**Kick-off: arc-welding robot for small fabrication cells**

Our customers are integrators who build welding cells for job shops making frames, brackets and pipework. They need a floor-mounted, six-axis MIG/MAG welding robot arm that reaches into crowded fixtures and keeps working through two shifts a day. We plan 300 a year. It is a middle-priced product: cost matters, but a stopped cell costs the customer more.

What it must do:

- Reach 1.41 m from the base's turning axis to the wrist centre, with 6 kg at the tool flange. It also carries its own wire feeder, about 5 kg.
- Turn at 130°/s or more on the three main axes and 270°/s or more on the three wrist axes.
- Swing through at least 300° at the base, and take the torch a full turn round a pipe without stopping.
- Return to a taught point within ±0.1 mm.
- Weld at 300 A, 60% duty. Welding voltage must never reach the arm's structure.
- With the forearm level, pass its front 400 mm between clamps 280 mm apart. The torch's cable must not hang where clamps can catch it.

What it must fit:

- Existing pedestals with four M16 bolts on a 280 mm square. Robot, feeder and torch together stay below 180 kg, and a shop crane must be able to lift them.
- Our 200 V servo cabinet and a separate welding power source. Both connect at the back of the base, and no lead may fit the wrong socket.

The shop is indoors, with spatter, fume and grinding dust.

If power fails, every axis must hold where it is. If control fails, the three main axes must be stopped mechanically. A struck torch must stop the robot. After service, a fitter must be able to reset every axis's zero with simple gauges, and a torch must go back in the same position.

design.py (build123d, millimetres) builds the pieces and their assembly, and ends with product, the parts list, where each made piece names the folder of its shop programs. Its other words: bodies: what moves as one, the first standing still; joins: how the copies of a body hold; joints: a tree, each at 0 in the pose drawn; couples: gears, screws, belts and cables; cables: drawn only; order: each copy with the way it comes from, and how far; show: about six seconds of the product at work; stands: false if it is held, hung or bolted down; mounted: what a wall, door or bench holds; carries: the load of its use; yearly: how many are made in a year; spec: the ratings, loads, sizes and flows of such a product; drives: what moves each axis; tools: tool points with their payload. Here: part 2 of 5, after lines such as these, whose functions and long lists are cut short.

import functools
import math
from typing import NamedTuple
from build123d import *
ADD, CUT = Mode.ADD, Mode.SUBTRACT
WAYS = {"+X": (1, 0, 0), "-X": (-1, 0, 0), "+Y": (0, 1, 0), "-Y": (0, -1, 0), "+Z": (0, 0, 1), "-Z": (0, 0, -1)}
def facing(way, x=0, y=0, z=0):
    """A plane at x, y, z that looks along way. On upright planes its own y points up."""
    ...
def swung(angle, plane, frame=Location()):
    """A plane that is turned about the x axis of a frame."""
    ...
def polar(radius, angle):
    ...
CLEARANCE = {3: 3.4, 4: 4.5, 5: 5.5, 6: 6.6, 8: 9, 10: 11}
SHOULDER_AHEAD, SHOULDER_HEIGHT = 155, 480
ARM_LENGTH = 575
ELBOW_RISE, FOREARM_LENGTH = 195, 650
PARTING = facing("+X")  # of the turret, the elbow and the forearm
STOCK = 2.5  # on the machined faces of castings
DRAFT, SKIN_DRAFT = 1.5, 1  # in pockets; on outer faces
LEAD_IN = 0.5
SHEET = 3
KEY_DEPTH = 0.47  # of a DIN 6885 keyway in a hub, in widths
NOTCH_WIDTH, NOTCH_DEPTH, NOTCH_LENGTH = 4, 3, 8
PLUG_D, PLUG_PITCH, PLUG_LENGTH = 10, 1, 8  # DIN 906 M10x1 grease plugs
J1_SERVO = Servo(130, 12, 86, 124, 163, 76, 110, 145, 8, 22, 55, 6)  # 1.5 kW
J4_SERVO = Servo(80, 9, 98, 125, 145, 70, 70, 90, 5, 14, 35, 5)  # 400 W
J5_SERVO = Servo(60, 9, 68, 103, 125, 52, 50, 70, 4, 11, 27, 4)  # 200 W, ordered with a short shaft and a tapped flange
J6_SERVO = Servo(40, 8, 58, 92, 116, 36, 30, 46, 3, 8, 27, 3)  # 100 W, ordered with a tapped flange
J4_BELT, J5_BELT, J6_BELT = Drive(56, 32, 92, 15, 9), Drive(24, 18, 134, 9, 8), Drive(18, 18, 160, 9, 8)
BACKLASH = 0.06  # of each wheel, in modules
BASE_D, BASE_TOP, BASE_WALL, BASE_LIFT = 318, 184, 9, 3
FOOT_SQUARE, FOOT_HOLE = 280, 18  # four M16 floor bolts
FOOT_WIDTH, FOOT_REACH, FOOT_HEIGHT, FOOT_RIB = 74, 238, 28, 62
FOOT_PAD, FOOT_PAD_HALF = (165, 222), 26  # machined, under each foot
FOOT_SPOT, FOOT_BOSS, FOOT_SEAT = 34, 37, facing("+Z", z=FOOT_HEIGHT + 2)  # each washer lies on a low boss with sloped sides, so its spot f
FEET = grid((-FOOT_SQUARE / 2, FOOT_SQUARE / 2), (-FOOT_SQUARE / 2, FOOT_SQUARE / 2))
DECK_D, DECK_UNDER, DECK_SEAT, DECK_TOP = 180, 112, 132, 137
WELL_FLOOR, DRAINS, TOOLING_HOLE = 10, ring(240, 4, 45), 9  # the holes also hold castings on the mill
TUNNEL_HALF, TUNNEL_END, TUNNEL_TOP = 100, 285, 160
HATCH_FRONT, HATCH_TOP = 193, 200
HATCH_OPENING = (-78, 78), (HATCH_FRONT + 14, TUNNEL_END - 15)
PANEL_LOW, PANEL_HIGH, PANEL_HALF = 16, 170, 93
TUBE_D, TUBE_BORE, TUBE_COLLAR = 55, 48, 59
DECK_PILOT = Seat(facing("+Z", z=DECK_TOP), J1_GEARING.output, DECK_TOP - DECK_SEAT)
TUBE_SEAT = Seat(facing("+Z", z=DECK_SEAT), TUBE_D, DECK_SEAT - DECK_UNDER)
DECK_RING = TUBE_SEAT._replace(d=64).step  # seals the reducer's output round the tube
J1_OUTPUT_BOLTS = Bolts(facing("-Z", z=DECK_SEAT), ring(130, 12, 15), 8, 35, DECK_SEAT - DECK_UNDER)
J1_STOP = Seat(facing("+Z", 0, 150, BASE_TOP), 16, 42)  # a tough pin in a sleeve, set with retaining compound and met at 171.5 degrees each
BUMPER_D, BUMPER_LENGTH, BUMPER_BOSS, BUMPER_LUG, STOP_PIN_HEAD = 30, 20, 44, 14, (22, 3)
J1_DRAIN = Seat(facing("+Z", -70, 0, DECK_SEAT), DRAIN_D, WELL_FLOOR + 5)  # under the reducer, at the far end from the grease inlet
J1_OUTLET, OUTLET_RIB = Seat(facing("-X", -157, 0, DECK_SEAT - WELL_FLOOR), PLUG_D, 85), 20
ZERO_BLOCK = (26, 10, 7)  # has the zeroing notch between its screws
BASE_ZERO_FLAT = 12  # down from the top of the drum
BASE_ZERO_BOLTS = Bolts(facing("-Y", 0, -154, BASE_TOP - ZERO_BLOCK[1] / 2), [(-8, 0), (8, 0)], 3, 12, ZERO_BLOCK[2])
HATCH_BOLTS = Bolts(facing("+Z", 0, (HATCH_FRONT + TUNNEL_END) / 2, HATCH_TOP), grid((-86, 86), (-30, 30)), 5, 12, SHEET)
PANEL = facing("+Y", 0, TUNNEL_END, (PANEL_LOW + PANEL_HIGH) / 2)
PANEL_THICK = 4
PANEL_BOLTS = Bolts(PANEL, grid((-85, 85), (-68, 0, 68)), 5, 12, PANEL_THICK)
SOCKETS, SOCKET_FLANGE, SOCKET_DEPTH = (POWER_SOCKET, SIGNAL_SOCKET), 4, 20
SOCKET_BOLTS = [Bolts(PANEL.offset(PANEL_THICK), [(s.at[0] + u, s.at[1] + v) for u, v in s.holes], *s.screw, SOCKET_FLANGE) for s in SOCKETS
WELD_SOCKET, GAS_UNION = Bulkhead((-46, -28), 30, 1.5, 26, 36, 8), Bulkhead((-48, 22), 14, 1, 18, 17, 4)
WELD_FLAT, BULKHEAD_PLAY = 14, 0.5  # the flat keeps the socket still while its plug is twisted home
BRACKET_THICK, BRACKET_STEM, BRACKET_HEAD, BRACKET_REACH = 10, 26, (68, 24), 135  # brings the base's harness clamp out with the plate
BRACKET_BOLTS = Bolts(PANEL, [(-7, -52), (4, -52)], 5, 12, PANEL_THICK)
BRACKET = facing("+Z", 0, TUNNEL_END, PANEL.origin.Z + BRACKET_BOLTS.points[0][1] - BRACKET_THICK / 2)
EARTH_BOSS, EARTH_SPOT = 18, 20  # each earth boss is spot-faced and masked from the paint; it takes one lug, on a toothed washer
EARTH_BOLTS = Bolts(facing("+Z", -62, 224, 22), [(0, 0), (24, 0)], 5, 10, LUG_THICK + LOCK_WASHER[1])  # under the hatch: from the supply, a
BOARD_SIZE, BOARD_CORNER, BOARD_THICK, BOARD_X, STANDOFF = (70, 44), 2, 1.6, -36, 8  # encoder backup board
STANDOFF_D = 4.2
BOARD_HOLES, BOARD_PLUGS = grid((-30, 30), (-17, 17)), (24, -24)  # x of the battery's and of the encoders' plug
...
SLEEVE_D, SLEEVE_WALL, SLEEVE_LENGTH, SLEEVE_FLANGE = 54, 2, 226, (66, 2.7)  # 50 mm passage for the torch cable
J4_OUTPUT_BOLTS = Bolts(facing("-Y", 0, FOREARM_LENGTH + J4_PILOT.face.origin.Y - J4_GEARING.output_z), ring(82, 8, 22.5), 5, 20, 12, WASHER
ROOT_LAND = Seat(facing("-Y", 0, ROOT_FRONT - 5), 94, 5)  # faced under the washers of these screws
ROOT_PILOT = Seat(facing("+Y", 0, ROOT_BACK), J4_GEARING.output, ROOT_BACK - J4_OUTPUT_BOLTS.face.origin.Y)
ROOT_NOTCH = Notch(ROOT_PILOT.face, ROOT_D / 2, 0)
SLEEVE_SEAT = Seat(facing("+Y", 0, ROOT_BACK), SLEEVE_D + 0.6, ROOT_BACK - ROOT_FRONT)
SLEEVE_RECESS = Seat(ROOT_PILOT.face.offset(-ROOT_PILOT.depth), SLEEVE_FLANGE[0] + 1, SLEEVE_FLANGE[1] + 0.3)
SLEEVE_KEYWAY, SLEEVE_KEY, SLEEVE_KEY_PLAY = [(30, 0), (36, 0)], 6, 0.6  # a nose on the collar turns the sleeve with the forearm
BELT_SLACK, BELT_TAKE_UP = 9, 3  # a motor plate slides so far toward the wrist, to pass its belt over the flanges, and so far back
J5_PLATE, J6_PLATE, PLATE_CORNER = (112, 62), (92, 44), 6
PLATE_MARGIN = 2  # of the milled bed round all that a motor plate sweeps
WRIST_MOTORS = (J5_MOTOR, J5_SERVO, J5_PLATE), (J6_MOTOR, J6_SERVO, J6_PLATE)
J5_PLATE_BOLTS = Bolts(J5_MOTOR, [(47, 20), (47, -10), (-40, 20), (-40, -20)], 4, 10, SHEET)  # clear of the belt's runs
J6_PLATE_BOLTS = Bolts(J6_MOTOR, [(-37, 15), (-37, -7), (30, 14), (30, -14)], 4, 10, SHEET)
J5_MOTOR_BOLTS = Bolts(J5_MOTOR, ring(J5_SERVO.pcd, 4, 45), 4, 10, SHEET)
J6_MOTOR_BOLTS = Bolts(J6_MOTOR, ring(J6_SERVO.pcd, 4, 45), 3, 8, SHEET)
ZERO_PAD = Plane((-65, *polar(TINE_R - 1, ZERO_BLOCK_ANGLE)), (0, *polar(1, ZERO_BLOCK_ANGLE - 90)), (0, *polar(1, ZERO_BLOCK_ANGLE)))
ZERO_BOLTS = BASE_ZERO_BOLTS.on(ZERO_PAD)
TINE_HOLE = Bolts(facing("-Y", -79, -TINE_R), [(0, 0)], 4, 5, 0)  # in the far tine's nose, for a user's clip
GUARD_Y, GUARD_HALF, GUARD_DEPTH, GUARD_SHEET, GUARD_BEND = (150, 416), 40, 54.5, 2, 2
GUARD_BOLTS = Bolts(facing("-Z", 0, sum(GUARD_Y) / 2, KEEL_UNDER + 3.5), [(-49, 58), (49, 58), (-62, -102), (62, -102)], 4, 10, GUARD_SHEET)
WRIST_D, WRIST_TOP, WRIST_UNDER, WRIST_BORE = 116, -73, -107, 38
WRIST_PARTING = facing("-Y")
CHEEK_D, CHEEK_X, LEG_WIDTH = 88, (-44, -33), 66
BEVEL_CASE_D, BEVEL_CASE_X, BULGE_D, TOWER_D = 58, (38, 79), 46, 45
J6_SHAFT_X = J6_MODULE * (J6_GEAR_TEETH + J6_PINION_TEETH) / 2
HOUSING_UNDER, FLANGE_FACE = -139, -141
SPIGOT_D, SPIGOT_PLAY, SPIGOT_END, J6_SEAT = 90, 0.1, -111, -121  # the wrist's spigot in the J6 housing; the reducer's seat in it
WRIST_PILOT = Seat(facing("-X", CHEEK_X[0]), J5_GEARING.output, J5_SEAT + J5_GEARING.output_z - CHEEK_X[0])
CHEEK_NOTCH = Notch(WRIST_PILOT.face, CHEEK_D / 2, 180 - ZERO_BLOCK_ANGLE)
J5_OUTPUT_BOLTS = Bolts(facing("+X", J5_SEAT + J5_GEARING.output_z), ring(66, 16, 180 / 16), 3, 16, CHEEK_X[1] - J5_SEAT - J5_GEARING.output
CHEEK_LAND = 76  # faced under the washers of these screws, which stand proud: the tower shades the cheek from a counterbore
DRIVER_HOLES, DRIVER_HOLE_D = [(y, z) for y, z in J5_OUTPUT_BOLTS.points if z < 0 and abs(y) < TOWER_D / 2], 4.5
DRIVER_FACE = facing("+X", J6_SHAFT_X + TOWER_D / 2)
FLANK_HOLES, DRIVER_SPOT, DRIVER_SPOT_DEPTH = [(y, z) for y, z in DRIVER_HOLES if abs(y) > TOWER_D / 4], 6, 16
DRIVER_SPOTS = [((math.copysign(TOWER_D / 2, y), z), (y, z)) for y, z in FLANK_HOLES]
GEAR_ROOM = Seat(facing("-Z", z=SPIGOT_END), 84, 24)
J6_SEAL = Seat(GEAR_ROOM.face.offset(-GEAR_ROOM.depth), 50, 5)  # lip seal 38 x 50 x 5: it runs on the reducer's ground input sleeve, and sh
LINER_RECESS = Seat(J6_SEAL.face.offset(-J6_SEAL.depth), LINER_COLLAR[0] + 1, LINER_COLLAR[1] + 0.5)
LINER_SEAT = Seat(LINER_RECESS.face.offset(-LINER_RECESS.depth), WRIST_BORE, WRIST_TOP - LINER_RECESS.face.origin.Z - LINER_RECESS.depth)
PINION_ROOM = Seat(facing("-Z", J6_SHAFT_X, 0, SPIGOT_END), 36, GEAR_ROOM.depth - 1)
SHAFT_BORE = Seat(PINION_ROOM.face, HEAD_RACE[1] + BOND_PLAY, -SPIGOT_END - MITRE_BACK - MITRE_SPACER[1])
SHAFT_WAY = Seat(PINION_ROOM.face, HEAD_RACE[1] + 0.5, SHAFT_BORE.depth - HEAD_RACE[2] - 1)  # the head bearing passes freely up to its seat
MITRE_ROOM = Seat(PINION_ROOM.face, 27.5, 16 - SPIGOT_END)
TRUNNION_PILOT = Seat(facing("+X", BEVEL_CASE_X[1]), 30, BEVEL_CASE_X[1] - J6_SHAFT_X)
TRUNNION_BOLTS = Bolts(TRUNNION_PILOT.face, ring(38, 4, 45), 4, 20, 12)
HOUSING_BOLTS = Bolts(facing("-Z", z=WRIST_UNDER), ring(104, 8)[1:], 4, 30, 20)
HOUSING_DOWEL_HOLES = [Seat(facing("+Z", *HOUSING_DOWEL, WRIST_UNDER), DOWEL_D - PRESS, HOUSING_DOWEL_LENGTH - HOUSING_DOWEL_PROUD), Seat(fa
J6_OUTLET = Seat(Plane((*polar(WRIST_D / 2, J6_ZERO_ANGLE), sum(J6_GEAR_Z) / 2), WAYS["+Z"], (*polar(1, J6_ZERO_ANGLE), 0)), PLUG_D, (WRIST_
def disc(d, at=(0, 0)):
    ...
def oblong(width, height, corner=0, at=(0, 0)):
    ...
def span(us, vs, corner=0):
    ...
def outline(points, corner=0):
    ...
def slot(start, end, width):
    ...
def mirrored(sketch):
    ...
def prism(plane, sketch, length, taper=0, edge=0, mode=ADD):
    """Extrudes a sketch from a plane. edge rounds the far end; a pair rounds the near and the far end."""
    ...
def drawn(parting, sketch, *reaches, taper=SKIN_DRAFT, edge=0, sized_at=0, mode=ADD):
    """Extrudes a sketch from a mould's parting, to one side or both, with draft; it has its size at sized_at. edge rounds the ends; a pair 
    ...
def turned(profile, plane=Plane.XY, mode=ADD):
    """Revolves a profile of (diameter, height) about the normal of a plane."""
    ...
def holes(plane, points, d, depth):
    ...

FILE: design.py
def tapped(bolts, through=0):
    """The threaded holes of a set of screws, with the tapping drill's run-on."""
    holes(bolts.face, bolts.points, bolts.m, through or bolts.thread)
    if not through:
        holes(bolts.face, bolts.points, bolts.core, bolts.drilled)


def cleared(bolts, sunk=0):
    """The clearance holes of a set of screws, and counterbores that rise sunk above the heads' seats."""
    holes(bolts.face.offset(bolts.grip), bolts.points, CLEARANCE[bolts.m], bolts.grip)
    if sunk:
        holes(bolts.face.offset(bolts.grip + sunk), bolts.points, bolts.counterbore, sunk)


def bored(seat, lead_in=LEAD_IN):
    mouth = [(seat.d + 2 * lead_in, 0), (seat.d, -lead_in)] if lead_in else [(seat.d, 0)]
    turned([(0, 0), *mouth, (seat.d, -seat.depth), (0, -seat.depth)], seat.face, CUT)


def stepped(seat):
    """A pilot bore with the step for its O-ring."""
    bored(seat, 0)
    bored(seat.step, 0)


def plugged(hole):
    """A grease way, tapped at its mouth."""
    holes(hole.face, [(0, 0)], PLUG_D, PLUG_LENGTH + 2)
    holes(hole.face, [(0, 0)], PLUG_D - PLUG_PITCH, hole.depth + 2)


def reamer_drill(d):
    return round(d - (0.2 if d <= 13 else 0.5), 1)


def reamed(hole):
    """A blind reamed hole, with the drill's run-on."""
    holes(hole.face, [(0, 0)], hole.d, hole.depth)
    holes(hole.face, [(0, 0)], reamer_drill(hole.d), hole.depth + 0.6)


def notched(notch):
    prism(notch.face, slot(*notch.ends, NOTCH_WIDTH), -NOTCH_LENGTH, mode=CUT)


def earth_bosses(bolts, height, mode=ADD):
    for point in bolts.points:
        prism(bolts.face.offset(STOCK), disc(EARTH_BOSS, point), -height - STOCK, taper=-5, mode=mode)


def earthed(bolts):
    """The bare face and the thread of each earth point."""
    for point in bolts.points:
        faced(bolts.face, disc(EARTH_SPOT, point))
    tapped(bolts)


def cored(seat, through=False):
    """What the core leaves of a seat: STOCK on its wall and on its floor."""
    prism(seat.face.offset(2 * STOCK), disc(seat.d - 2 * STOCK), -seat.depth - (4 if through else 1) * STOCK, mode=CUT)


def faced(plane, sketch):
    """Takes the stock off a face."""
    prism(plane, sketch, STOCK + 0.5, mode=CUT)


def blend(part, radius, wanted=lambda middle: True):
    """Fillets the corners that the last feature made with the rest of a casting."""
    fillet([e for e in part.edges(Select.NEW) if wanted(e @ 0.5)], radius)


def spur_outline(module, teeth):
    """Involute teeth of 20 degrees, one of them centred on +x."""
    pitch = module * teeth / 2
    base, tip, root = pitch * math.cos(math.radians(20)), pitch + module, pitch - 1.25 * module
    involute = lambda r: math.tan(math.acos(base / r)) - math.acos(base / r)
    half = lambda r: math.degrees((math.pi / 2 - BACKLASH) / teeth + involute(pitch) - involute(max(r, base)))
    low, step = max(root, base), 360 / teeth
    flank = (low, (2 * low + tip) / 3, tip)
    with BuildSketch() as sketch:
        with BuildLine():
            for angle in (step * k for k in range(teeth)):
                for side in (-1, 1):
                    ThreePointArc(*(polar(r, angle + side * half(r)) for r in flank))
                    if low > root:
                        Line(polar(root, angle + side * half(low)), polar(low, angle + side * half(low)))
                Line(polar(tip, angle - half(tip)), polar(tip, angle + half(tip)))
                Line(polar(root, angle + half(low)), polar(root, angle + step - half(low)))
        make_face()
    return sketch.sketch


def keyway(d, key, length, plane=Plane.XY, mode=CUT):
    """A DIN 6885 keyway in a hub of bore d, on +x."""
    prism(plane, span((0, d / 2 + KEY_DEPTH * key), (-key / 2, key / 2)), length, mode=mode)


# ---------------------------------------------------------------- Castings
def base_body():
    """The outside of the base, as the pattern gives it."""
    with BuildPart() as base:
        lift = facing("+Z", z=BASE_LIFT)
        prism(lift, disc(BASE_D), BASE_TOP - BASE_LIFT, taper=1, edge=3)
        prism(lift, span((-TUNNEL_HALF - 3, TUNNEL_HALF + 3), (0, TUNNEL_END + 20)), TUNNEL_TOP - BASE_LIFT, taper=1, edge=8)
        blend(base, 6, lambda p: p.Z > BASE_LIFT + 1)
        prism(facing("+Z", z=TUNNEL_TOP - 12), span((2 - TUNNEL_HALF, TUNNEL_HALF - 2), (HATCH_FRONT - 1, TUNNEL_END + 16), 8), HATCH_TOP - TUNNEL_TOP + 12 + STOCK, taper=DRAFT, edge=2)
        prism(facing("+Y", 0, TUNNEL_END), oblong(400, 600), 40, mode=CUT)
        for angle in (45, 135, 225, 315):
            foot = Plane.XY.rotated((0, 0, angle))
            prism(foot.offset(BASE_LIFT), span((BASE_D / 2 - 30, FOOT_REACH), (-FOOT_WIDTH / 2, FOOT_WIDTH / 2), 14), FOOT_HEIGHT - BASE_LIFT, taper=2, edge=3)
            blend(base, 2.5, lambda p: p.Z > BASE_LIFT + 1)
            prism(foot.offset(BASE_LIFT), span(FOOT_PAD, (-FOOT_PAD_HALF, FOOT_PAD_HALF), 12), -STOCK - BASE_LIFT, taper=5)
            for side in (-1, 1):
                with BuildSketch(foot.offset(FOOT_HEIGHT - 4)):
                    add(span((BASE_D / 2 - 12, FOOT_REACH - 16), (side * 27 - 5, side * 27 + 5)))
                with BuildSketch(foot.offset(FOOT_RIB)):
                    add(span((BASE_D / 2 - 11, BASE_D / 2 - 2), (side * 27 - 3, side * 27 + 3)))
                loft()
        for point in FEET:
            prism(facing("+Z", z=FOOT_HEIGHT), disc(FOOT_BOSS, point), FOOT_SEAT.origin.Z - FOOT_HEIGHT + STOCK, taper=45)
        prism(facing("+Z", z=BASE_TOP + 1), disc(BASE_D - 2 * BASE_WALL - 6), DECK_SEAT - BASE_TOP - 1, taper=2, edge=5, mode=CUT)
        prism(J1_STOP.face, disc(BUMPER_BOSS), DECK_SEAT - BASE_TOP - 1, taper=-1)
        prism(facing("+Z", z=DECK_SEAT - 1), disc(DECK_D), DECK_TOP - DECK_SEAT + 1 + STOCK, taper=5)
    return base.part


def base_room():
    """The core of the base: under the deck, along the tunnel, and out through the hatch and the back."""
    inner = TUNNEL_HALF - BASE_WALL
    with BuildPart() as room:
        prism(facing("+Z", z=-30), disc(BASE_D - 2 * BASE_WALL - 2), DECK_SEAT - WELL_FLOOR + 30, taper=1, edge=6)
        prism(facing("+Z", z=DECK_UNDER - STOCK), disc(DECK_D), 20, mode=CUT)
        prism(facing("+Z", z=BASE_LIFT + BASE_WALL), span((-inner, inner), (DECK_D / 2 + 10, TUNNEL_END - 14), 10), DECK_UNDER - BASE_LIFT - BASE_WALL)
        prism(facing("+Z", z=DECK_UNDER - 1), span((-inner, inner), (BASE_D / 2, TUNNEL_END - 14), 10), TUNNEL_TOP - BASE_WALL - DECK_UNDER)
        prism(facing("+Z", z=DECK_UNDER), span(*HATCH_OPENING, 8), HATCH_TOP - DECK_UNDER + 30)
        prism(PANEL.offset(-20), oblong(2 * PANEL_HALF - 32, PANEL_HIGH - PANEL_LOW - 32, 12), 30)
        prism(facing("+Z", z=DECK_UNDER - 10), disc(TUBE_D - 2 * STOCK), 70)
        prism(J1_STOP.face, disc(BUMPER_BOSS), DECK_SEAT - BASE_TOP, mode=CUT)
        prism(facing("+Z", z=DECK_UNDER), span((-BASE_D / 2, 5 - DECK_D / 2), (-OUTLET_RIB / 2, OUTLET_RIB / 2)), DECK_SEAT - DECK_UNDER, mode=CUT)
        earth_bosses(EARTH_BOLTS, EARTH_BOLTS.face.origin.Z - BASE_WALL, CUT)
    return room.part


def make_base():
    with BuildPart() as base:
        add(base_body())
        add(base_room(), mode=CUT)
        faced(facing("-Z"), disc(2 * FOOT_REACH + 40))
        faced(facing("-Z", z=DECK_UNDER), disc(DECK_D + 2))
        faced(DECK_PILOT.face, disc(DECK_D + 2))
        faced(HATCH_BOLTS.face, oblong(2 * TUNNEL_HALF, TUNNEL_END - HATCH_FRONT + 6))
        bored(DECK_PILOT)
        bored(TUBE_SEAT, 0)
        bored(DECK_RING, 0)
        cleared(J1_OUTPUT_BOLTS)
        holes(facing("+Z", z=DECK_SEAT), DRAINS, TOOLING_HOLE, WELL_FLOOR)
        for point in FEET:
            faced(FOOT_SEAT, disc(FOOT_SPOT, point))
        holes(FOOT_SEAT, FEET, FOOT_HOLE, FOOT_SEAT.origin.Z)
        for bolts in (HATCH_BOLTS, PANEL_BOLTS):
            tapped(bolts)
        stepped(J1_DRAIN)
        plugged(J1_OUTLET)
        reamed(J1_STOP)
        earthed(EARTH_BOLTS)
        prism(facing("+Z", 0, BASE_ZERO_BOLTS.face.origin.Y, BASE_TOP), span((-40, 40), (-5, 0)), -BASE_ZERO_FLAT, mode=CUT)
        tapped(BASE_ZERO_BOLTS, through=BASE_WALL)
    return base.part


def roofed(plane, sketch, top, sized_at, edge, taper=0):
    """An upright boss that lies across the parting: its top has draft, and is at top where x is sized_at."""
    with BuildPart() as boss:
        prism(plane, sketch, top - plane.origin.Z + 5, taper)
        drawn(PARTING, span((-RIM_D, RIM_D), (0, top)), RIM_D, -RIM_D, sized_at=sized_at, mode=Mode.INTERSECT)
        fillet([e for e in boss.edges() if min((e @ t).Z for t in (0, 1)) > top - 5 and abs((e @ 0.5).X) > 1e-3], edge)
    add(boss.part)


def turret_casting():
    """Parted through J1, square to J2; cores form the underside, the J2 bore, the harness's rooms, the front pocket, and the far side round the perch."""
    rim_top, motor = facing("+Z", z=RIM_TOP - 3), J1_MOTOR.origin
    with BuildPart() as turret:
        roofed(facing("+Z", z=RIM_UNDER), disc(RIM_D), RIM_TOP, SIDE_PAD[0], 6)
        # gear case
        with BuildSketch(mode=Mode.PRIVATE) as plan:
            Circle(GEARCASE_D / 2)
            x, front, back = SIDE_PAD
            add(outline([(x - 60, front - 45), (x, front), (x, back), (x - 80, back + 6)]))
            fillet([v for v in plan.vertices() if v.X > 60 and abs(v.Y) > 1], 10)
        roofed(rim_top, plan.sketch, GEARCASE_TOP, TURRET_PLUGS[0].face.origin.X, 7, DRAFT)
        blend(turret, 6)
        # column and drum
        with BuildPart():
            side = [(COLUMN_FOOT, RIM_TOP - 8), (COLUMN_BROW, COLUMN_TOP), (COLUMN_BACK, COLUMN_TOP), (COLUMN_BACK, RIM_TOP - 8)]
            drawn(PARTING, outline(side, 6), COLUMN_FAR + 2, COLUMN_NEAR, edge=4)
        blend(turret, 4)
        throat = [(COLUMN_BROW + 5, COLUMN_TOP - 10), (COLUMN_BROW - 18, COLUMN_TOP + 40), (-84, COLUMN_TOP + 40), (-60, COLUMN_TOP - 10)]
        drawn(PARTING, outline(throat), COLUMN_FAR + 3, DRUM_FACE - 3, edge=3)
        drawn(PARTING, disc(DRUM_D, (-SHOULDER_AHEAD, SHOULDER_HEIGHT)), COLUMN_FAR, DRUM_FACE, edge=(3, 6), sized_at=DRUM_FACE)
        prism(J2_MOTOR, disc(J2_MOTOR_PAD), STOCK, taper=5)
        prism(facing("+X", COLUMN_FAR + 7), outline(BUTTRESS, 3), BUTTRESS_FAR - COLUMN_FAR - 7, edge=2)
        for seat in J2_BUFFER_SEATS:
            prism(seat, disc(J2_BUFFER.d), -6)
        # harness box, perch, and the pad of the J1 motor
        with BuildPart() as box:
            drawn(PARTING, span((COLUMN_BACK - 8, BOX_END), (BOX_UNDER, BOX_TOP + 5)), BOX_FAR, BOX_NEAR, sized_at=BOX_NEAR)
            fillet([e for e in box.edges() if abs(e.tangent_at(0.5).Z) > 0.9 and abs((e @ 0.5).X) > 1], 8)
            split(bisect_by=BOX_LID_BOLTS.face, keep=Keep.BOTTOM)
        blend(turret, 3, lambda p: p.X > BOX_NEAR - 9 and RIM_TOP - 1 < p.Z < GEARCASE_TOP + 2 and COLUMN_BACK + 4 < p.Y < 150)
        prism(facing("+Z", z=PERCH_Z[0]), span(PERCH_X, PERCH_Y, 6), PERCH_Z[1] - PERCH_Z[0], edge=3)
        loft([rim_top * span((-135, -92), (-100, -74), 5), facing("+Z", z=PERCH_Z[0]) * span(PERCH_X, PERCH_Y, 6)])
        prism(facing("+Z", z=motor.Z), outline([(COLUMN_FAR - 9, -59), (COLUMN_RELIEF, -58), (COLUMN_RELIEF, 60), (COLUMN_FAR - 9, 60)]), COLUMN_TOP - motor.Z + 1, mode=CUT)
        prism(rim_top, oblong(J1_SERVO.frame + 4, J1_SERVO.frame + 4, 14, (motor.X, motor.Y)), motor.Z + STOCK - rim_top.origin.Z, taper=DRAFT)
        # pocket between the front ribs, and the rooms inside
        pocket = [(-260, RIM_TOP + 10), (-GEARCASE_D / 2 - 3, RIM_TOP + 10), (COLUMN_BROW + 58, COLUMN_TOP - 18), (-260, COLUMN_TOP - 18)]
        prism(facing("+X", COLUMN_FAR + 16), outline(pocket, 6), COLUMN_NEAR - COLUMN_FAR - 30, edge=(4, 4), mode=CUT)
        room = [(COLUMN_FOOT + 22, GEARCASE_TOP), (COLUMN_FOOT + 2, COLUMN_TOP - 22), (COLUMN_BACK - TURRET_WALL, COLUMN_TOP - TURRET_WALL), (COLUMN_BACK - TURRET_WALL, GEARCASE_TOP)]
        prism(facing("+X", COLUMN_RELIEF + 6), outline(room, 5), COLUMN_NEAR - COLUMN_RELIEF - 6 - TURRET_WALL, mode=CUT)
        prism(facing("-X", COLUMN_RELIEF + 10, sum(PERCH_Y) / 2, PERCH_Z[1] + HARNESS_WAY[1] / 2), oblong(*HARNESS_WAY), 30, mode=CUT)
        inside = (BOX_FAR + BOX_WALL, BOX_NEAR - BOX_WALL)
        prism(facing("+Z", z=GEARCASE_TOP), span(inside, (COLUMN_BACK + 8, BOX_END - BOX_WALL), 6), 70, mode=CUT)
        prism(facing("+Z", z=GEARCASE_TOP), span((inside[0], COLUMN_NEAR - TURRET_WALL), (0, COLUMN_BACK + 20)), BOX_TOP - GEARCASE_TOP - 6, mode=CUT)
        prism(facing("+Z", z=BOX_DRAIN.face.origin.Z), span(inside, (GEARCASE_D / 2 + 8, BOX_END - BOX_WALL), 6), 50, mode=CUT)
        earth_bosses(BOND_BOLTS, 4)
        # underside: skirt with the lug of the J1 stop, seats of the reducers, room for the gears
        with BuildPart(mode=CUT):
            turned([(SKIRT_D[0], RIM_UNDER - 1), (SKIRT_D[0] + 4, SKIRT_ROOM_TOP), (SKIRT_D[1] - 4, SKIRT_ROOM_TOP), (SKIRT_D[1], RIM_UNDER - 1)])
            prism(facing("+Z", z=RIM_UNDER + 2), span((-BUMPER_LUG / 2, BUMPER_LUG / 2), (-RIM_D / 2, 0)), 30, mode=CUT)
        prism(facing("+Z", z=SKIRT_ROOM_TOP - 1), span(*PAD_POCKET, 8), motor.Z - SKIRT_ROOM_TOP - 21, taper=DRAFT, edge=5, mode=CUT)
        for seat in (J1_FLANGE_ROOM, J1_PILOT, J2_FLANGE_ROOM, J2_PILOT):
            cored(seat)
        prism(J1_PILOT.face, disc(GEAR_ROOM_D), J1_SEAT - GEAR_ROOM_TOP + STOCK, edge=4, mode=CUT)
        prism(J1_SEAL.face.offset(5), disc(TUBE_D + 6), GEAR_ROOM_TOP - GEARCASE_TOP - 5, mode=CUT)
        prism(J1_MOTOR.offset(5), disc(PINION_WAY), J1_GEAR_Z - motor.Z - 11, mode=CUT)
        prism(J1_MOTOR, disc(J1_SERVO.shaft + 8), -J1_SERVO.reach - 3, mode=CUT)
        cored(J2_MOTOR_PILOT, through=True)
    return turret.part


def make_turret():
    with BuildPart() as turret:
        add(turret_casting())
        faced(J1_MOTOR, oblong(J1_SERVO.frame + 4, J1_SERVO.frame + 4))
        faced(J1_SEAL.face, disc(GEAR_ROOM_D - 8))
        faced(J2_MOTOR, disc(J2_MOTOR_PAD))
        for seat in (J1_FLANGE_ROOM, J1_SEAL, J2_FLANGE_ROOM):
            bored(seat)
        for seat in (J1_PILOT, J1_MOTOR_PILOT, J2_PILOT, J2_MOTOR_PILOT):
            stepped(seat)
        for bolts in (J1_CASE_BOLTS, J1_MOTOR_BOLTS, J2_CASE_BOLTS, J2_MOTOR_BOLTS, BOX_LID_BOLTS, EARTH_CLIP_BOLT, CLAMP_BOLTS, RIM_HOLE, *map(J2_BUFFER.on, J2_BUFFER_SEATS)):
            tapped(bolts)
        earthed(BOND_BOLTS)
        for notch in (RIM_NOTCH, DRUM_NOTCH):
            notched(notch)
        for plug in TURRET_PLUGS:
            plugged(plug)
        holes(BOX_DRAIN.face, [(0, 0)], BOX_DRAIN.d, BOX_DRAIN.depth)
        for gland in GLANDS:
            holes(gland.face, [(0, 0)], gland.d, gland.depth)
    return turret.part


def arm_side(inset=0):
    """The lower arm seen along J2: two round ends and a waist."""
    foot, head = polar(ARM_FOOT_R - inset, 8), polar(ARM_HEAD_R - inset, -3)
    with BuildSketch() as side:
        with BuildLine():
            for s in (-1, 1):
                ThreePointArc((s * foot[0], foot[1]), (s * (ARM_WAIST - inset), ARM_WAIST_Z), (s * head[0], ARM_LENGTH + head[1]))
            ThreePointArc(foot, (0, inset - ARM_FOOT_R), (-foot[0], foot[1]))
            ThreePointArc((head[0], ARM_LENGTH + head[1]), (0, ARM_LENGTH + ARM_HEAD_R - inset), (-head[0], ARM_LENGTH + head[1]))
        make_face()
    return side.sketch


def arm_front(inset=0):
    """The lower arm seen from the front: it bows toward the motors."""
    with BuildSketch() as front:
        add(outline([(x - inset, z) for x, z in ARM_INNER] + [(x + inset, z) for x, z in ARM_OUTER[::-1]]))
        for level, radius in ((1, 250), (2, 1500), (3, 1500)):
            fillet([v for v in front.vertices() if any(abs(v.Y - line[level][1]) < 1e-6 for line in (ARM_INNER, ARM_OUTER))], radius)
    return front.sketch


def arm_body():
    parting = facing("+X", ARM_PARTING)
    with BuildPart() as arm:
        for reach in (40, -70):
            prism(parting, arm_side(), reach, taper=2)
        prism(facing("-Y", 0, 100), arm_front(), 200, mode=Mode.INTERSECT)
        flanks = [e for e in arm.edges() if not e.geom_type == GeomType.LINE and abs((e @ 0.5).X - ARM_PARTING) > 1]
        chamfer([e for e in flanks if (e @ 0.5).X < ARM_PARTING], ARM_BEVEL)
        fillet([e for e in arm.edges() if not e.geom_type == GeomType.LINE and (e @ 0.5).X > ARM_PARTING + 1], ARM_EDGE)
        for pilot, radius in ((ARM_FOOT_PILOT, ARM_FOOT_R), (ARM_HEAD_PILOT, ARM_HEAD_R)):
            prism(pilot.face.offset(-3), disc(2 * radius - 14), 3 + STOCK, taper=5)
            prism(pilot.face.offset(STOCK), disc(pilot.d - 2 * STOCK), -pilot.depth, taper=2, mode=CUT)
            prism(pilot.face.offset(STOCK - pilot.depth), disc(ARM_DIMPLE[0]), -STOCK - ARM_DIMPLE[1], taper=10, mode=CUT)
        prism(facing("+X", -52, 0, STOP_BOLTS.face.origin.Z), oblong(*STOP_PAD, 6), STOP_PAD_X + STOCK + 52, taper=10)
        prism(facing("+X", -60, 0, 135), oblong(26, 50, 5), 8, taper=10, edge=1)
        for x in EAR_X:
            prism(parting, outline(EAR, 3), x - ARM_PARTING, taper=2)
        prism(facing("-X", ARM_DATUM), oblong(400, 400), 5, mode=CUT)
        for well in ARM_WELLS:
            prism(well.face.offset(STOCK), disc(well.d), 60, taper=-2, mode=CUT)
    return arm.part

def arm_room():
    """The core of the lower arm, with its two prints through the harness windows."""
    with BuildPart() as room:
        prism(facing("+X", -40), arm_side(ARM_WALL + 4), -100)
        prism(facing("-Y", 0, 100), arm_front(ARM_WALL), 200, mode=Mode.INTERSECT)
        prism(facing("+X", -40), span((-90, 90), ARM_HOLLOW), -100, mode=Mode.INTERSECT)
        for z in ARM_WINDOWS:
            prism(facing("+X", -90, 0, z), oblong(*ARM_WINDOW, 16), -70)
        for clamp in ARM_CLAMPS:
            prism(clamp.face, oblong(*CLAMP_PAD), -25, taper=-5, mode=CUT)
        earth_bosses(ARM_BOND, 20, CUT)
    return room.part


def make_lower_arm():
    with BuildPart() as arm:
        add(arm_body())
        add(arm_room(), mode=CUT)
        for pilot, radius in ((ARM_FOOT_PILOT, ARM_FOOT_R), (ARM_HEAD_PILOT, ARM_HEAD_R)):
            faced(pilot.face, disc(2 * radius - 12))
            bored(pilot)
        faced(facing("+X", STOP_PAD_X, 0, STOP_BOLTS.face.origin.Z), oblong(*STOP_PAD))
        prism(STOP_BOLTS.face, oblong(STOP_SIZE[0] + STOP_PLAY, STOP_PAD[1] + 4), STOP_SLOT, mode=CUT)
        prism(facing("+X", ARM_ZERO_FLAT, ARM_ZERO_PAD.origin.Y), span((-5, 0), (-25, 25)), 20, mode=CUT)
        for well, outlet, step in zip(ARM_WELLS, ARM_OUTLETS, ARM_RINGS):
            faced(well.face, disc(well.d) - disc(well.d - 2 * ARM_LAND))
            plugged(outlet)
            bored(step, 0)
        cleared(J2_OUTPUT_BOLTS)
        cleared(J3_OUTPUT_BOLTS)
        for bolts in (STOP_BOLTS, ARM_ZERO_BOLTS, *ARM_CLAMPS):
            tapped(bolts)
        earthed(ARM_BOND)
        reamed(ARM_ZERO_HOLE)
    return arm.part


def belt_case_outline():
    """Round about J4, with an arm out to the motor."""
    with BuildSketch() as case:
        Circle(BELT_CASE_D / 2)
        add(outline([(0, -BELT_CASE_HALF - 14), (BELT_CASE_END, -BELT_CASE_HALF), (BELT_CASE_END, BELT_CASE_HALF), (0, BELT_CASE_HALF + 14)]))
        fillet([v for v in case.vertices() if v.X > 20], 12)
    return case.sketch


def belt_case_relief():
    return span(*((-BELT_CASE_D, corner) for corner in BELT_CASE_RELIEF), 5)


def junction_corners(land):
    y, z = ((b - a) / 2 - 1 - lap for (a, b), lap in zip((JUNCTION_Y, JUNCTION_Z), land))
    notch_y, notch_z = (corner - lap for corner, lap in zip(JUNCTION_NOTCH, land))
    return [(-y, -z), (y, -z), (y, notch_z), (notch_y, notch_z), (notch_y, z), (-y, z)]


def junction_outline(land=(0, 0)):
    """The junction plate, notched round the belt case; with a land, the opening that it covers."""
    return outline(junction_corners(land), 3)


def behind_web(depth, z):
    """The point at height z that lies depth behind the front edge of the elbow's web."""
    (y0, z0), (y1, z1) = WEB_EDGE
    slope = (y1 - y0) / (z1 - z0)
    return y0 + slope * (z - z0) + depth * math.hypot(1, slope), z


def knee_recess():
    """Between the web and the knee's cheek."""
    low, high, near = -ELBOW_CUP_R, JUNCTION_Z[0] - 2, ELBOW_SIDE - 2 - KNEE_CHEEK
    with BuildPart() as recess:
        prism(facing("+X", J3_SEAT), outline([(NOSE_END, low), behind_web(KNEE_RECESS, low), behind_web(KNEE_RECESS, high), (NOSE_END, high)], 4), near - J3_SEAT, edge=4)
        prism(facing("-Y", -KNEE_CHEEK), outline([(J3_SEAT, -110), (ELBOW_CUP_FACE - 34, -110), (ELBOW_SIDE, 50), (ELBOW_SIDE, 150), (J3_SEAT, 150)]), -NOSE_END, mode=Mode.INTERSECT)
    return recess.part


def elbow_casting():
    """Parted through J4, square to J3; cores form the J3 bore, the junction box, the knee's recess, and the barrel with the belt case."""
    far, axis = facing("+X", J3_SEAT), facing("-Y", 0, 0, ELBOW_RISE)
    with BuildPart() as elbow:
        # J4 barrel, belt case and the two pads on top
        prism(axis.offset(-BELT_CASE_Y[0] - 5), disc(BARREL_D), BELT_CASE_Y[0] - ELBOW_FRONT + 4, edge=5)
        prism(axis.offset(-BELT_CASE_Y[1] - STOCK), belt_case_outline(), BELT_CASE_Y[1] - BELT_CASE_Y[0] + STOCK, edge=3)
        blend(elbow, 3)
        prism(axis.offset(-ELBOW_FRONT - 5), disc(NOSE_D), ELBOW_FRONT - NOSE_END + 5 + STOCK)
        for pad in ELBOW_PADS:
            drawn(PARTING, span(pad, (ELBOW_RISE + 60, ELBOW_PAD_TOP + STOCK), 4), ELBOW_PAD_HALF, -ELBOW_PAD_HALF, taper=DRAFT, edge=3)
            blend(elbow, 2.5)
        prism(axis.offset(-BELT_CASE_Y[1] - STOCK), belt_case_relief(), BELT_CASE_RELIEF_DEPTH + STOCK, mode=CUT)
        prism(J4_MOTOR, oblong(J4_MOTOR_PAD[0] + 3, J4_SERVO.frame), J4_SERVO.length + 20, mode=CUT)
        prism(J4_MOTOR.offset(-1), oblong(*J4_MOTOR_PAD), 1 + STOCK)
        vent = BREATHER.face.origin
        drawn(PARTING, oblong(20, 24, 3, (vent.Y, vent.Z - 12)), vent.X + 12, edge=2, sized_at=vent.X - 10)
        # junction box, and the cheek and web that carry it down to J3
        drawn(PARTING, span(JUNCTION_Y, JUNCTION_Z, 5), J3_SEAT + 2, ELBOW_SIDE, sized_at=ELBOW_SIDE)
        prism(JUNCTION_BOLTS.face, junction_outline(), STOCK, taper=5)
        with BuildPart() as knee:
            side = [polar(ELBOW_CUP_R - 1, 232), (ELBOW_FRONT + 1, 50), (ELBOW_FRONT + 1, JUNCTION_Z[0] + 16), (-27, JUNCTION_Z[0] + 16), (-27, 0)]
            drawn(PARTING, outline(side, 7), J3_SEAT + 4, ELBOW_SIDE + 4, sized_at=ELBOW_CUP_FACE)
            front = [(J3_SEAT, -110), (ELBOW_CUP_FACE - 34, -110), (ELBOW_SIDE - 2, 44), (ELBOW_SIDE - 2, 150), (J3_SEAT, 150)]
            prism(facing("-Y"), outline(front, 20), 200, mode=Mode.INTERSECT)
            fillet([e for e in knee.edges() if min((e @ t).X for t in (0, 1)) > ELBOW_CUP_FACE - 30 and abs(e.tangent_at(0.5).Y) < 0.999], 5)
            prism(facing("+X", ELBOW_CUP_FACE - 2), span((-64, 0), (-70, JUNCTION_Z[0] + 20)), 30, taper=-DRAFT, mode=CUT)
            add(knee_recess(), mode=CUT)
            web = [*WEB_EDGE, (NOSE_END + 14, 140), (-20, 140), (-20, LEDGE_Z[1] - 1), (LEDGE_END - 2, LEDGE_Z[1] - 1), (LEDGE_END - 2, 20), (0, 0)]
            drawn(PARTING, outline(web), J3_SEAT, J3_SEAT + ELBOW_WEB, edge=(2, 3))
        # J3 flange and cup, the feeder's ledge and the zeroing tab
        with BuildPart() as cup:
            drawn(PARTING, disc(2 * ELBOW_FLANGE_R), J3_SEAT - STOCK, J3_SEAT + ELBOW_WEB + 7, edge=(0, 3))
            drawn(PARTING, disc(2 * ELBOW_CUP_R), ELBOW_CUP_FACE, edge=3, sized_at=ELBOW_PLUG.face.origin.X)
            blend(cup, 3)
        with BuildPart():
            drawn(PARTING, span((-34, LEDGE_END), (LEDGE_Z[0], LEDGE_Z[1] + 3), 5), J3_SEAT + 3, LEDGE_NEAR, edge=(0, 2))
            split(bisect_by=SHELF_BOLTS.face, keep=Keep.BOTTOM)
        prism(facing("+X", LEDGE_NEAR + 1, 36, 70), oblong(50, 14, 5), -5, taper=5, mode=CUT)
        drawn(PARTING, oblong(38, 48, 5, (0, ZERO_HOLE.face.origin.Z + 12)), ZERO_HOLE.depth)
        for (rise, side), seat in zip(J3_STOPS, J3_BUFFER_SEATS):
            lug = swung(rise, facing("+X")).shift_origin((0, seat.origin.Y, seat.origin.Z))
            drawn(lug, outline([(side * back, inward) for back, inward in LUG_OUTLINE], 2), LUG_FAR, edge=1, sized_at=J3_BUFFER_X)
        prism(facing("+Z", z=LEDGE_Z[1]), span((SHELF_X[0] - 1, 1), (0, LEDGE_END)), 20, mode=CUT)
        # rooms
        prism(J3_MOTOR.offset(STOCK), disc(ELBOW_RECESS_D), 60, taper=-DRAFT, mode=CUT)
        cored(J3_PILOT)
        cored(J3_MOTOR_PILOT, through=True)
        cored(J4_FLANGE_ROOM)
        cored(J4_PILOT, through=True)
        prism(J4_PILOT.face.offset(-J4_PILOT.depth), disc(BARREL_D - 2 * ELBOW_WALL - 2), J4_PILOT.face.origin.Y + J4_PILOT.depth - BELT_FLOOR + J4_BEARING.depth, edge=(5, 5), mode=CUT)
        prism(LIFTING_EYES.face, disc(LIFTING_BOSS[0], LIFTING_EYES.points[0]), -LIFTING_BOSS[1], edge=4)
        prism(J4_BEARING.face.offset(5), disc(J4_BEARING.d - 2 * STOCK), -30, mode=CUT)
        with BuildSketch(mode=Mode.PRIVATE) as belt_room:
            Circle(58)
            with Locations((J4_BELT.centres, 0)):
                RectangleRounded(NUT_STRIP[0] + 2 * J4_SLIDE + 2, NUT_STRIP[0] + 3, 7)
            add(outline([(0, -50), (J4_BELT.centres, -32), (J4_BELT.centres, 32), (0, 50)]))
            with Locations(*((-x, z) for x, z in BELT_LID_BOLTS.points[-2:])):
                Circle(5, mode=CUT)
        prism(axis.offset(-BELT_FLOOR), belt_room.sketch, -50, mode=CUT)
        prism(J4_MOTOR.offset(5), disc(J4_MOTOR_HOLE), -20, mode=CUT)
        with BuildPart(mode=CUT):
            room = [(ELBOW_FRONT + 14, 92), behind_web(KNEE_RECESS + ELBOW_WALL, 26), (-76, 26), (-66, 72), (JUNCTION_Y[1] - ELBOW_WALL, 72), (JUNCTION_Y[1] - ELBOW_WALL, JUNCTION_Z[1] - ELBOW_WALL), (ELBOW_FRONT + 14, JUNCTION_Z[1] - ELBOW_WALL)]
            prism(far.offset(ELBOW_WEB), outline(room, 4), LEDGE_NEAR - 7 - J3_SEAT - ELBOW_WEB)
            prism(JUNCTION_BOLTS.face.offset(STOCK), junction_outline(JUNCTION_LAND), J3_SEAT + ELBOW_WEB - ELBOW_SIDE - STOCK)
            prism(axis.offset(10), disc(BARREL_D - 1), 160, mode=CUT)
            prism(axis.offset(-BELT_CASE_Y[0] + 1), disc(BELT_CASE_D - 1), -50, mode=CUT)
        prism(HARNESS_PORT.face.offset(1), disc(HARNESS_PORT.d), -HARNESS_PORT.depth, mode=CUT)
    return elbow.part


def make_elbow():
    with BuildPart() as elbow:
        add(elbow_casting())
        faced(J3_PILOT.face, disc(2 * ELBOW_FLANGE_R + 2))
        faced(J3_MOTOR, disc(ELBOW_RECESS_D - 1))
        faced(J4_FLANGE_ROOM.face, disc(NOSE_D + 2))
        faced(J4_MOTOR, oblong(*J4_MOTOR_PAD))
        faced(JUNCTION_BOLTS.face, junction_outline((-1, -1)))
        faced(LIFTING_EYES.face, span((-ELBOW_PAD_HALF - 1, ELBOW_PAD_HALF + 1), (ELBOW_FRONT, 0)))
        faced(BELT_LID_BOLTS.face, span((-BELT_CASE_END - 2, BELT_CASE_D / 2 + 2), (-BELT_CASE_D / 2 - 2, BELT_CASE_D / 2 + 2)))
        for seat in (J4_FLANGE_ROOM, J4_PILOT, J4_BEARING):
            bored(seat)
        for seat in (J3_PILOT, J3_MOTOR_PILOT):
            stepped(seat)
        plugged(ELBOW_PLUG)
        notched(NOSE_NOTCH)
        holes(J4_MOTOR, J4_MOTOR_BOLTS.points, J4_SCREW_HOLE, BELT_FLOOR - BELT_CASE_Y[0])
        for bolts in (J3_CASE_BOLTS, J3_MOTOR_BOLTS, J4_CASE_BOLTS, BELT_LID_BOLTS, JUNCTION_BOLTS, SHELF_BOLTS, LIFTING_EYES, *map(J3_BUFFER.on, J3_BUFFER_SEATS)):
            tapped(bolts)
        for bolts in (ELBOW_JUNCTION_BOLTS, CLIP_BOLT):
            tapped(bolts, through=ELBOW_WEB)
        holes(BREATHER.face, [(0, 0)], PLUG_D, BREATHER.depth)
        holes(ZERO_HOLE.face, [(0, 0)], ZERO_HOLE.d, ZERO_HOLE.depth)
    return elbow.part


def tine_outline(inset=0):
    """A tine of the forearm and its cover, seen along J5."""
    top, under = (Vector(p).normalized() * TINE_R for p in (TINE_OUTLINE[0], TINE_OUTLINE[-1]))
    with BuildSketch() as tine:
        with BuildLine():
            ThreePointArc(top, (-TINE_R, 0), under)
            Polyline(under, *TINE_OUTLINE[-2:0:-1], top)
        make_face()
        fillet([v for v in tine.vertices() if v.X > 0], 20)
        if inset:
            offset(amount=-inset)
    return tine.sketch


def belt_well():
    """The hollow of a tine, less the bosses of the cover's screws."""
    with BuildSketch() as well:
        add(tine_outline(TINE_RIM))
        with Locations(*COVER_SCREWS):
            Circle(7, mode=CUT)
    return well.sketch


def to_wrist(motor):
    """+1 or -1: the way along a wrist motor's own x in which its belt slackens."""
    return math.copysign(1, -motor.x_dir.Y)


def swept(motor, length, width, corner):
    """All that an oblong covers as it slides with a wrist motor."""
    return oblong(length + BELT_SLACK + BELT_TAKE_UP, width, corner, (to_wrist(motor) * (BELT_SLACK - BELT_TAKE_UP) / 2, 0))


def motor_window(motor, servo):
    return swept(motor, servo.frame + 2, servo.frame + 3, 3)


def plate_bed(motor, size):
    return swept(motor, *(side + 2 * PLATE_MARGIN for side in size), PLATE_CORNER + PLATE_MARGIN)


def forearm_casting():
    """Parted midway between the tines; one core forms the fork, another the cable way and the motors' room."""
    with BuildPart() as forearm:
        # hood over the motors
        with BuildPart():
            with BuildSketch(mode=Mode.PRIVATE) as side:
                add(tine_outline(-HOOD_SWELL))
                add(span((HOOD_FRONT, ROOT_BACK), (-40, 120)), mode=Mode.INTERSECT)
                fillet(side.vertices().group_by(Axis.X)[0].sort_by(Axis.Y)[-1], 12)
            drawn(PARTING, side.sketch, TINE_INNER, -TINE_INNER)
            with BuildSketch(mode=Mode.PRIVATE) as room:
                add(tine_outline(TINE_RIM - HOOD_SWELL))
                add(span((HOOD_FRONT + TINE_RIM, ROOT_FRONT - 4), (0, 120)), mode=Mode.INTERSECT)
            drawn(PARTING, room.sketch, TINE_INNER, -TINE_INNER, mode=CUT)
        # root flange, and the keels that run from it to the tines
        with BuildPart():
            prism(facing("+Y", 0, ROOT_FRONT), disc(ROOT_D), ROOT_BACK - ROOT_FRONT + STOCK, edge=(3, 0))
            for side in (-1, 1):
                with BuildSketch(mode=Mode.PRIVATE) as plan:
                    add(outline([(side * x, y) for x, y in KEEL_PLAN]))
                    fillet([v for v in plan.vertices() if 120 < v.Y < 400], KEEL_SWEEP)
                prism(Plane.XY.rotated((0, -side * SKIN_DRAFT, 0)).offset(KEEL_UNDER), plan.sketch, KEEL_TOP - KEEL_UNDER - 1, edge=(5, 0))
                prism(facing("+Z"), oblong(6, 26, 2, (side * 59, ROOT_FRONT - 11)), KEEL_TOP + 15)
                with BuildPart():
                    prism(facing("+Z", z=-30), outline([(side * x, y) for x, y in ((TINE_INNER, 100), (49, 174), (49, HOOD_FRONT + 4), (TINE_INNER, HOOD_FRONT + 4))]), KEEL_TOP + 30)
                    drawn(PARTING, tine_outline(-HOOD_SWELL), side * TINE_OUTER, mode=Mode.INTERSECT)
                    prism(PARTING, tine_outline(TINE_RIM), side * TINE_OUTER, mode=CUT)
        prism(facing("+Z", z=-40), outline([(side * x, y) for side in (-1, 1) for x, y in CABLE_WAY[::side]]), 85, mode=CUT)
        # tines
        for side in (-1, 1):
            drawn(PARTING.offset(side * TINE_INNER), tine_outline(), side * (TINE_OUTER + STOCK - TINE_INNER))
            drawn(PARTING.offset(side * (TINE_OUTER + STOCK)), belt_well(), side * (TINE_FLOOR - TINE_OUTER - STOCK), mode=CUT)
        turned([(0, -TINE_INNER), (2 * TINE_R, -TINE_INNER), *((2 * r, x) for x, r in J5_BOSS), (0, J5_BOSS[-1][0])], facing("+X"))
        prism(facing("+X", TINE_FLOOR), disc(J5_BEARING.d + 16), J5_BEARING.face.origin.X - TINE_FLOOR + STOCK, taper=5)
        prism(facing("+X", TINE_INNER), disc(2 * TINE_R + 20), TINE_RELIEF, mode=CUT)
        cored(J5_FLANGE_ROOM)
        cored(J5_PILOT, through=True)
        prism(J5_BEARING.face.offset(5), disc(J5_BEARING.d - 5), -20, mode=CUT)
        prism(facing("-Y", 0, ROOT_FRONT), disc(ROOT_LAND.d - 1), STOCK)
        cored(SLEEVE_SEAT, through=True)
        for motor, servo, size in WRIST_MOTORS:
            with BuildPart():
                prism(motor, swept(motor, size[0] + 6 * PLATE_MARGIN, 3 * size[1], 0), STOCK, taper=5)
                prism(PARTING.offset(-TINE_OUTER), tine_outline(TINE_RIM / 2), 2 * TINE_OUTER, mode=Mode.INTERSECT)
            prism(motor.offset(STOCK), motor_window(motor, servo), TINE_INNER - TINE_FLOOR - STOCK - 1, mode=CUT)
        prism(ZERO_PAD, oblong(ZERO_BLOCK[0] + 2, ZERO_BLOCK[1] + 2, 3), -10)
    return forearm.part


def make_forearm():
    with BuildPart() as forearm:
        add(forearm_casting())
        for side in (-1, 1):
            faced(COVER_BOLTS[side].face, oblong(1000, 300))
            tapped(COVER_BOLTS[side])
        faced(J5_BEARING.face, disc(J5_BEARING.d + 18))
        faced(ROOT_PILOT.face, disc(ROOT_D + 2))
        for seat in (J5_BEARING, ROOT_PILOT):
            bored(seat)
        for seat in (J5_FLANGE_ROOM, J5_PILOT, SLEEVE_SEAT, SLEEVE_RECESS, ROOT_LAND):
            bored(seat, 0)
        for motor, _, size in WRIST_MOTORS:
            prism(motor, plate_bed(motor, size), TINE_OUTER - TINE_FLOOR, mode=CUT)
        prism(SLEEVE_RECESS.face, slot(*SLEEVE_KEYWAY, SLEEVE_KEY), -SLEEVE_RECESS.depth, mode=CUT)
        cleared(J4_OUTPUT_BOLTS)
        cleared(J5_CASE_BOLTS)
        holes(facing("-X", -TINE_FLOOR), J5_CASE_BOLTS.points, *J5_SPOT)
        notched(ROOT_NOTCH)
        tapped(ZERO_BOLTS)
        tapped(TINE_HOLE)
        prism(GUARD_BOLTS.face, oblong(150, GUARD_Y[1] - GUARD_Y[0] + 12), 2 * STOCK, mode=CUT)
        tapped(GUARD_BOLTS)
        tapped(J5_PLATE_BOLTS, through=TINE_FLOOR - TINE_INNER)
        tapped(J6_PLATE_BOLTS, through=TINE_FLOOR - TINE_INNER)
    return forearm.part


def cover_loft(side, *rows):
    """A solid through the tine's outline at each (inset, height); a cover's rim lies on z = 0."""
    with BuildPart() as solid:
        loft([Pos(0, 0, z) * (tine_outline(inset) if side > 0 else mirrored(tine_outline(inset))) for inset, z in rows], ruled=True)
    return solid.part


def cover_body(side):
    return cover_loft(side, (0, -STOCK), (0.3, COVER_SKIRT), (COVER_HEIGHT - COVER_SKIRT, COVER_HEIGHT))


def cover_room(side):
    """The core of a cover, less a boss for each screw."""
    with BuildPart() as room:
        add(cover_loft(side, (COVER_WALL + 0.5, -STOCK), (COVER_WALL + 1, COVER_SKIRT - 1.5), (COVER_HEIGHT - COVER_SKIRT + 2, COVER_HEIGHT - COVER_WALL)))
        for point in COVER_BOLTS[side].points:
            prism(Plane.XY.offset(-STOCK), disc(12, point), COVER_HEIGHT, taper=-2, mode=CUT)
    return room.part


def make_belt_cover(side):
    with BuildPart() as cover:
        add(cover_body(side))
        add(cover_room(side), mode=CUT)
        faced(facing("-Z"), oblong(1000, 300))
        cleared(COVER_BOLTS[side].on(Plane.XY), sunk=COVER_HEIGHT)
    return cover.part


def make_near_cover():
    return make_belt_cover(1)


def make_far_cover():
    return make_belt_cover(-1)


def wrist_outline():
    with BuildSketch() as plan:
        Circle(WRIST_D / 2)
        with Locations((J6_SHAFT_X, 0)):
            Circle(BULGE_D / 2)
        fillet([v for v in plan.vertices() if abs(v.Y) > 1], 8)
    return plan.sketch


def wrist_casting():
    """Parted through J5 and J6; one core forms the fork, the bore and the gear room."""
    with BuildPart() as wrist:
        prism(facing("+Z", z=SPIGOT_END - STOCK), wrist_outline(), WRIST_TOP - SPIGOT_END + STOCK)
        drawn(WRIST_PARTING, span((-WRIST_D, WRIST_D), (HOUSING_UNDER, WRIST_TOP)), WRIST_D, -WRIST_D, mode=Mode.INTERSECT)
        fillet([e for e in wrist.edges() if e.geom_type != GeomType.LINE and (e @ 0.5).Z > WRIST_TOP - 2], 3)
        prism(facing("+Z", z=WRIST_TOP - 5), disc(TOWER_D, (J6_SHAFT_X, 0)), 5 - WRIST_TOP)
        prism(facing("+X", BEVEL_CASE_X[0]), disc(BEVEL_CASE_D), BEVEL_CASE_X[1] - BEVEL_CASE_X[0] + STOCK, edge=(8, 0))
        prism(WRIST_PILOT.face.offset(STOCK), disc(CHEEK_D), CHEEK_X[0] - CHEEK_X[1] - STOCK, edge=3)
        drawn(WRIST_PARTING, span((CHEEK_X[0] + 0.5, CHEEK_X[1] - 0.5), (WRIST_TOP - 6, -20)), LEG_WIDTH / 2, -LEG_WIDTH / 2, edge=2)
        drawn(WRIST_PARTING, outline([(CHEEK_X[1] - 2, -46), (CHEEK_X[1] - 2, WRIST_TOP - 2), (-24, WRIST_TOP - 2)]), LEG_WIDTH / 2 - 4, 4 - LEG_WIDTH / 2)
        prism(facing("+X", CHEEK_X[1]), disc(CHEEK_LAND), STOCK)
        cored(GEAR_ROOM)
        prism(facing("+Z", z=WRIST_TOP + 1), disc(WRIST_BORE - 2 * STOCK), -20, mode=CUT)
    return wrist.part


def make_wrist():
    with BuildPart() as wrist:
        add(wrist_casting())
        turned([(200, WRIST_UNDER), (SPIGOT_D - SPIGOT_PLAY, WRIST_UNDER), (SPIGOT_D - SPIGOT_PLAY, SPIGOT_END), (0, SPIGOT_END), (0, HOUSING_UNDER), (200, HOUSING_UNDER)], mode=CUT)
        faced(WRIST_PILOT.face, disc(CHEEK_D + 2))
        faced(TRUNNION_PILOT.face, disc(BEVEL_CASE_D + 2))
        faced(facing("+X", CHEEK_X[1]), disc(CHEEK_LAND + 2))
        for seat in (GEAR_ROOM, LINER_RECESS, PINION_ROOM, SHAFT_WAY, SHAFT_BORE, MITRE_ROOM):
            bored(seat, 0)
        for seat in (WRIST_PILOT, TRUNNION_PILOT, J6_SEAL, LINER_SEAT):
            bored(seat)
        cleared(J5_OUTPUT_BOLTS)
        for ends in DRIVER_SPOTS:
            prism(DRIVER_FACE, slot(*ends, DRIVER_SPOT), -DRIVER_SPOT_DEPTH, mode=CUT)
        holes(DRIVER_FACE, DRIVER_HOLES, DRIVER_HOLE_D, TOWER_D)
        plugged(J6_OUTLET)
        tapped(TRUNNION_BOLTS)
        tapped(HOUSING_BOLTS)
        reamed(HOUSING_DOWEL_HOLES[1])
        notched(CHEEK_NOTCH)
    return wrist.part


# ---------------------------------------------------------------- Flat pieces
def plate(sketch, thickness, *sets):
    with BuildPart() as flat:
        prism(Plane.XY, sketch, thickness)
        for bolts in sets:
            holes(Plane.XY.offset(thickness), bolts.points, CLEARANCE[bolts.m], thickness)
    return flat.part


def flatted(d, flat):
    with BuildSketch() as sketch:
        Circle(d / 2)
        add(span((-d, d), (flat, d)), mode=CUT)
    return sketch.sketch

def make_connector_plate():
    with BuildPart() as panel:
        add(plate(oblong(2 * PANEL_HALF, PANEL_HIGH - PANEL_LOW, 6), PANEL_THICK, PANEL_BOLTS, BRACKET_BOLTS))
        top = Plane.XY.offset(PANEL_THICK)
        for socket, bolts in zip(SOCKETS, SOCKET_BOLTS):
            holes(top, [socket.at], socket.body + 1, PANEL_THICK)
            tapped(bolts.on(top), through=PANEL_THICK)
        holes(top, [GAS_UNION.at], GAS_UNION.d + BULKHEAD_PLAY, PANEL_THICK)
        prism(facing("+Z", *WELD_SOCKET.at), flatted(WELD_SOCKET.d + BULKHEAD_PLAY, WELD_FLAT + BULKHEAD_PLAY / 2), PANEL_THICK, mode=CUT)
    return panel.part


def bracket_screws():
    """The harness clamp's screws and the connector plate's, as they enter the bracket."""
    top, end = Plane((0, -BRACKET_REACH, BRACKET_THICK), WAYS["-Y"], WAYS["+Z"]), facing("+Y", z=PANEL.origin.Z - BRACKET.origin.Z)
    return BASE_CLAMP.on(top), BRACKET_BOLTS.on(end)


def make_clamp_bracket():
    with BuildPart() as bracket:
        with BuildSketch() as tee:
            add([span((-BRACKET_STEM / 2, BRACKET_STEM / 2), (-BRACKET_REACH, 0)), oblong(*BRACKET_HEAD, at=(0, -BRACKET_REACH))])
            fillet([v for v in tee.vertices() if v.Y < -1], 5)
        extrude(amount=BRACKET_THICK)
        clamp_screws, plate_screws = bracket_screws()
        tapped(clamp_screws, through=BRACKET_THICK)
        tapped(plate_screws)
    return bracket.part


def hatch_holes():
    """Places on the hatch lid of the board's standoffs and of the battery's screws."""
    return [(BOARD_X + x, y) for x, y in BOARD_HOLES], [(BATTERY_X + x, y) for x, y in BATTERY_BOLTS.points]


def make_hatch_lid():
    with BuildPart() as lid:
        add(plate(oblong(2 * TUNNEL_HALF - 12, TUNNEL_END - HATCH_FRONT - 8, 6), SHEET, HATCH_BOLTS))
        for points, d in zip(hatch_holes(), (STANDOFF_D, CLEARANCE[BATTERY_BOLTS.m])):
            holes(Plane.XY.offset(SHEET), points, d, SHEET)
    return lid.part


def make_harness_lid():
    return plate(span(((BOX_FAR - BOX_NEAR) / 2, (BOX_NEAR - BOX_FAR) / 2), ((COLUMN_BACK - BOX_END) / 2 + 8, (BOX_END - COLUMN_BACK) / 2), 6), SHEET, BOX_LID_BOLTS)


def make_junction_gasket():
    with BuildPart() as gasket:
        add(plate(junction_outline() - junction_outline(JUNCTION_LAND), GASKET))
        holes(Plane.XY.offset(GASKET), JUNCTION_BOLTS.points, GASKET_SPACER[0], GASKET)
    return gasket.part


def make_junction_plate():
    with BuildPart() as cover:
        add(plate(junction_outline(), SHEET, JUNCTION_BOLTS))
        holes(Plane.XY.offset(SHEET), GROMMETS, GROMMET_D, SHEET)
    return cover.part


def make_belt_lid():
    with BuildPart() as lid:
        add(plate(mirrored(belt_case_outline() - belt_case_relief()), SHEET, BELT_LID_BOLTS))
        holes(Plane.XY.offset(SHEET), [(0, 0)], SLEEVE_D + 1, SHEET)
    return lid.part


def make_j4_nut_strip():
    with BuildPart() as strip:
        prism(Plane.XY, oblong(*NUT_STRIP[:2], 5) - disc(NUT_STRIP_RELIEF, (0, -NUT_STRIP_HALF)), NUT_STRIP[2])
        tapped(NUT_STRIP_BOLTS, through=NUT_STRIP[2])
    return strip.part


def shelf_outline():
    return span(SHELF_X, SHELF_Y, 10)


def make_feeder_shelf():
    """Milled from insulating board."""
    with BuildPart() as shelf:
        prism(Plane.XY, shelf_outline(), SHELF_THICK)
        for bolts in (SHELF_BOLTS, FEEDER_BOLTS):
            centre = bolts.face.origin
            holes(facing("+Z", centre.X, centre.Y, SHELF_THICK), bolts.points, CLEARANCE[bolts.m], SHELF_THICK)
    return shelf.part


def motor_plate(size, servo, motor_bolts, plate_bolts):
    """It slides on its slots to fit and tighten the belt."""
    way = to_wrist(plate_bolts.face)
    with BuildPart() as carrier:
        add(plate(oblong(*size, PLATE_CORNER), SHEET, motor_bolts))
        holes(Plane.XY.offset(SHEET), [(0, 0)], servo.pilot + 0.3, SHEET)
        for x, y in plate_bolts.points:
            prism(Plane.XY, slot((x - way * BELT_SLACK, y), (x + way * BELT_TAKE_UP, y), CLEARANCE[plate_bolts.m]), SHEET, mode=CUT)
    return carrier.part


def make_j5_motor_plate():
    return motor_plate(J5_PLATE, J5_SERVO, J5_MOTOR_BOLTS, J5_PLATE_BOLTS)


def make_j6_motor_plate():
    return motor_plate(J6_PLATE, J6_SERVO, J6_MOTOR_BOLTS, J6_PLATE_BOLTS)
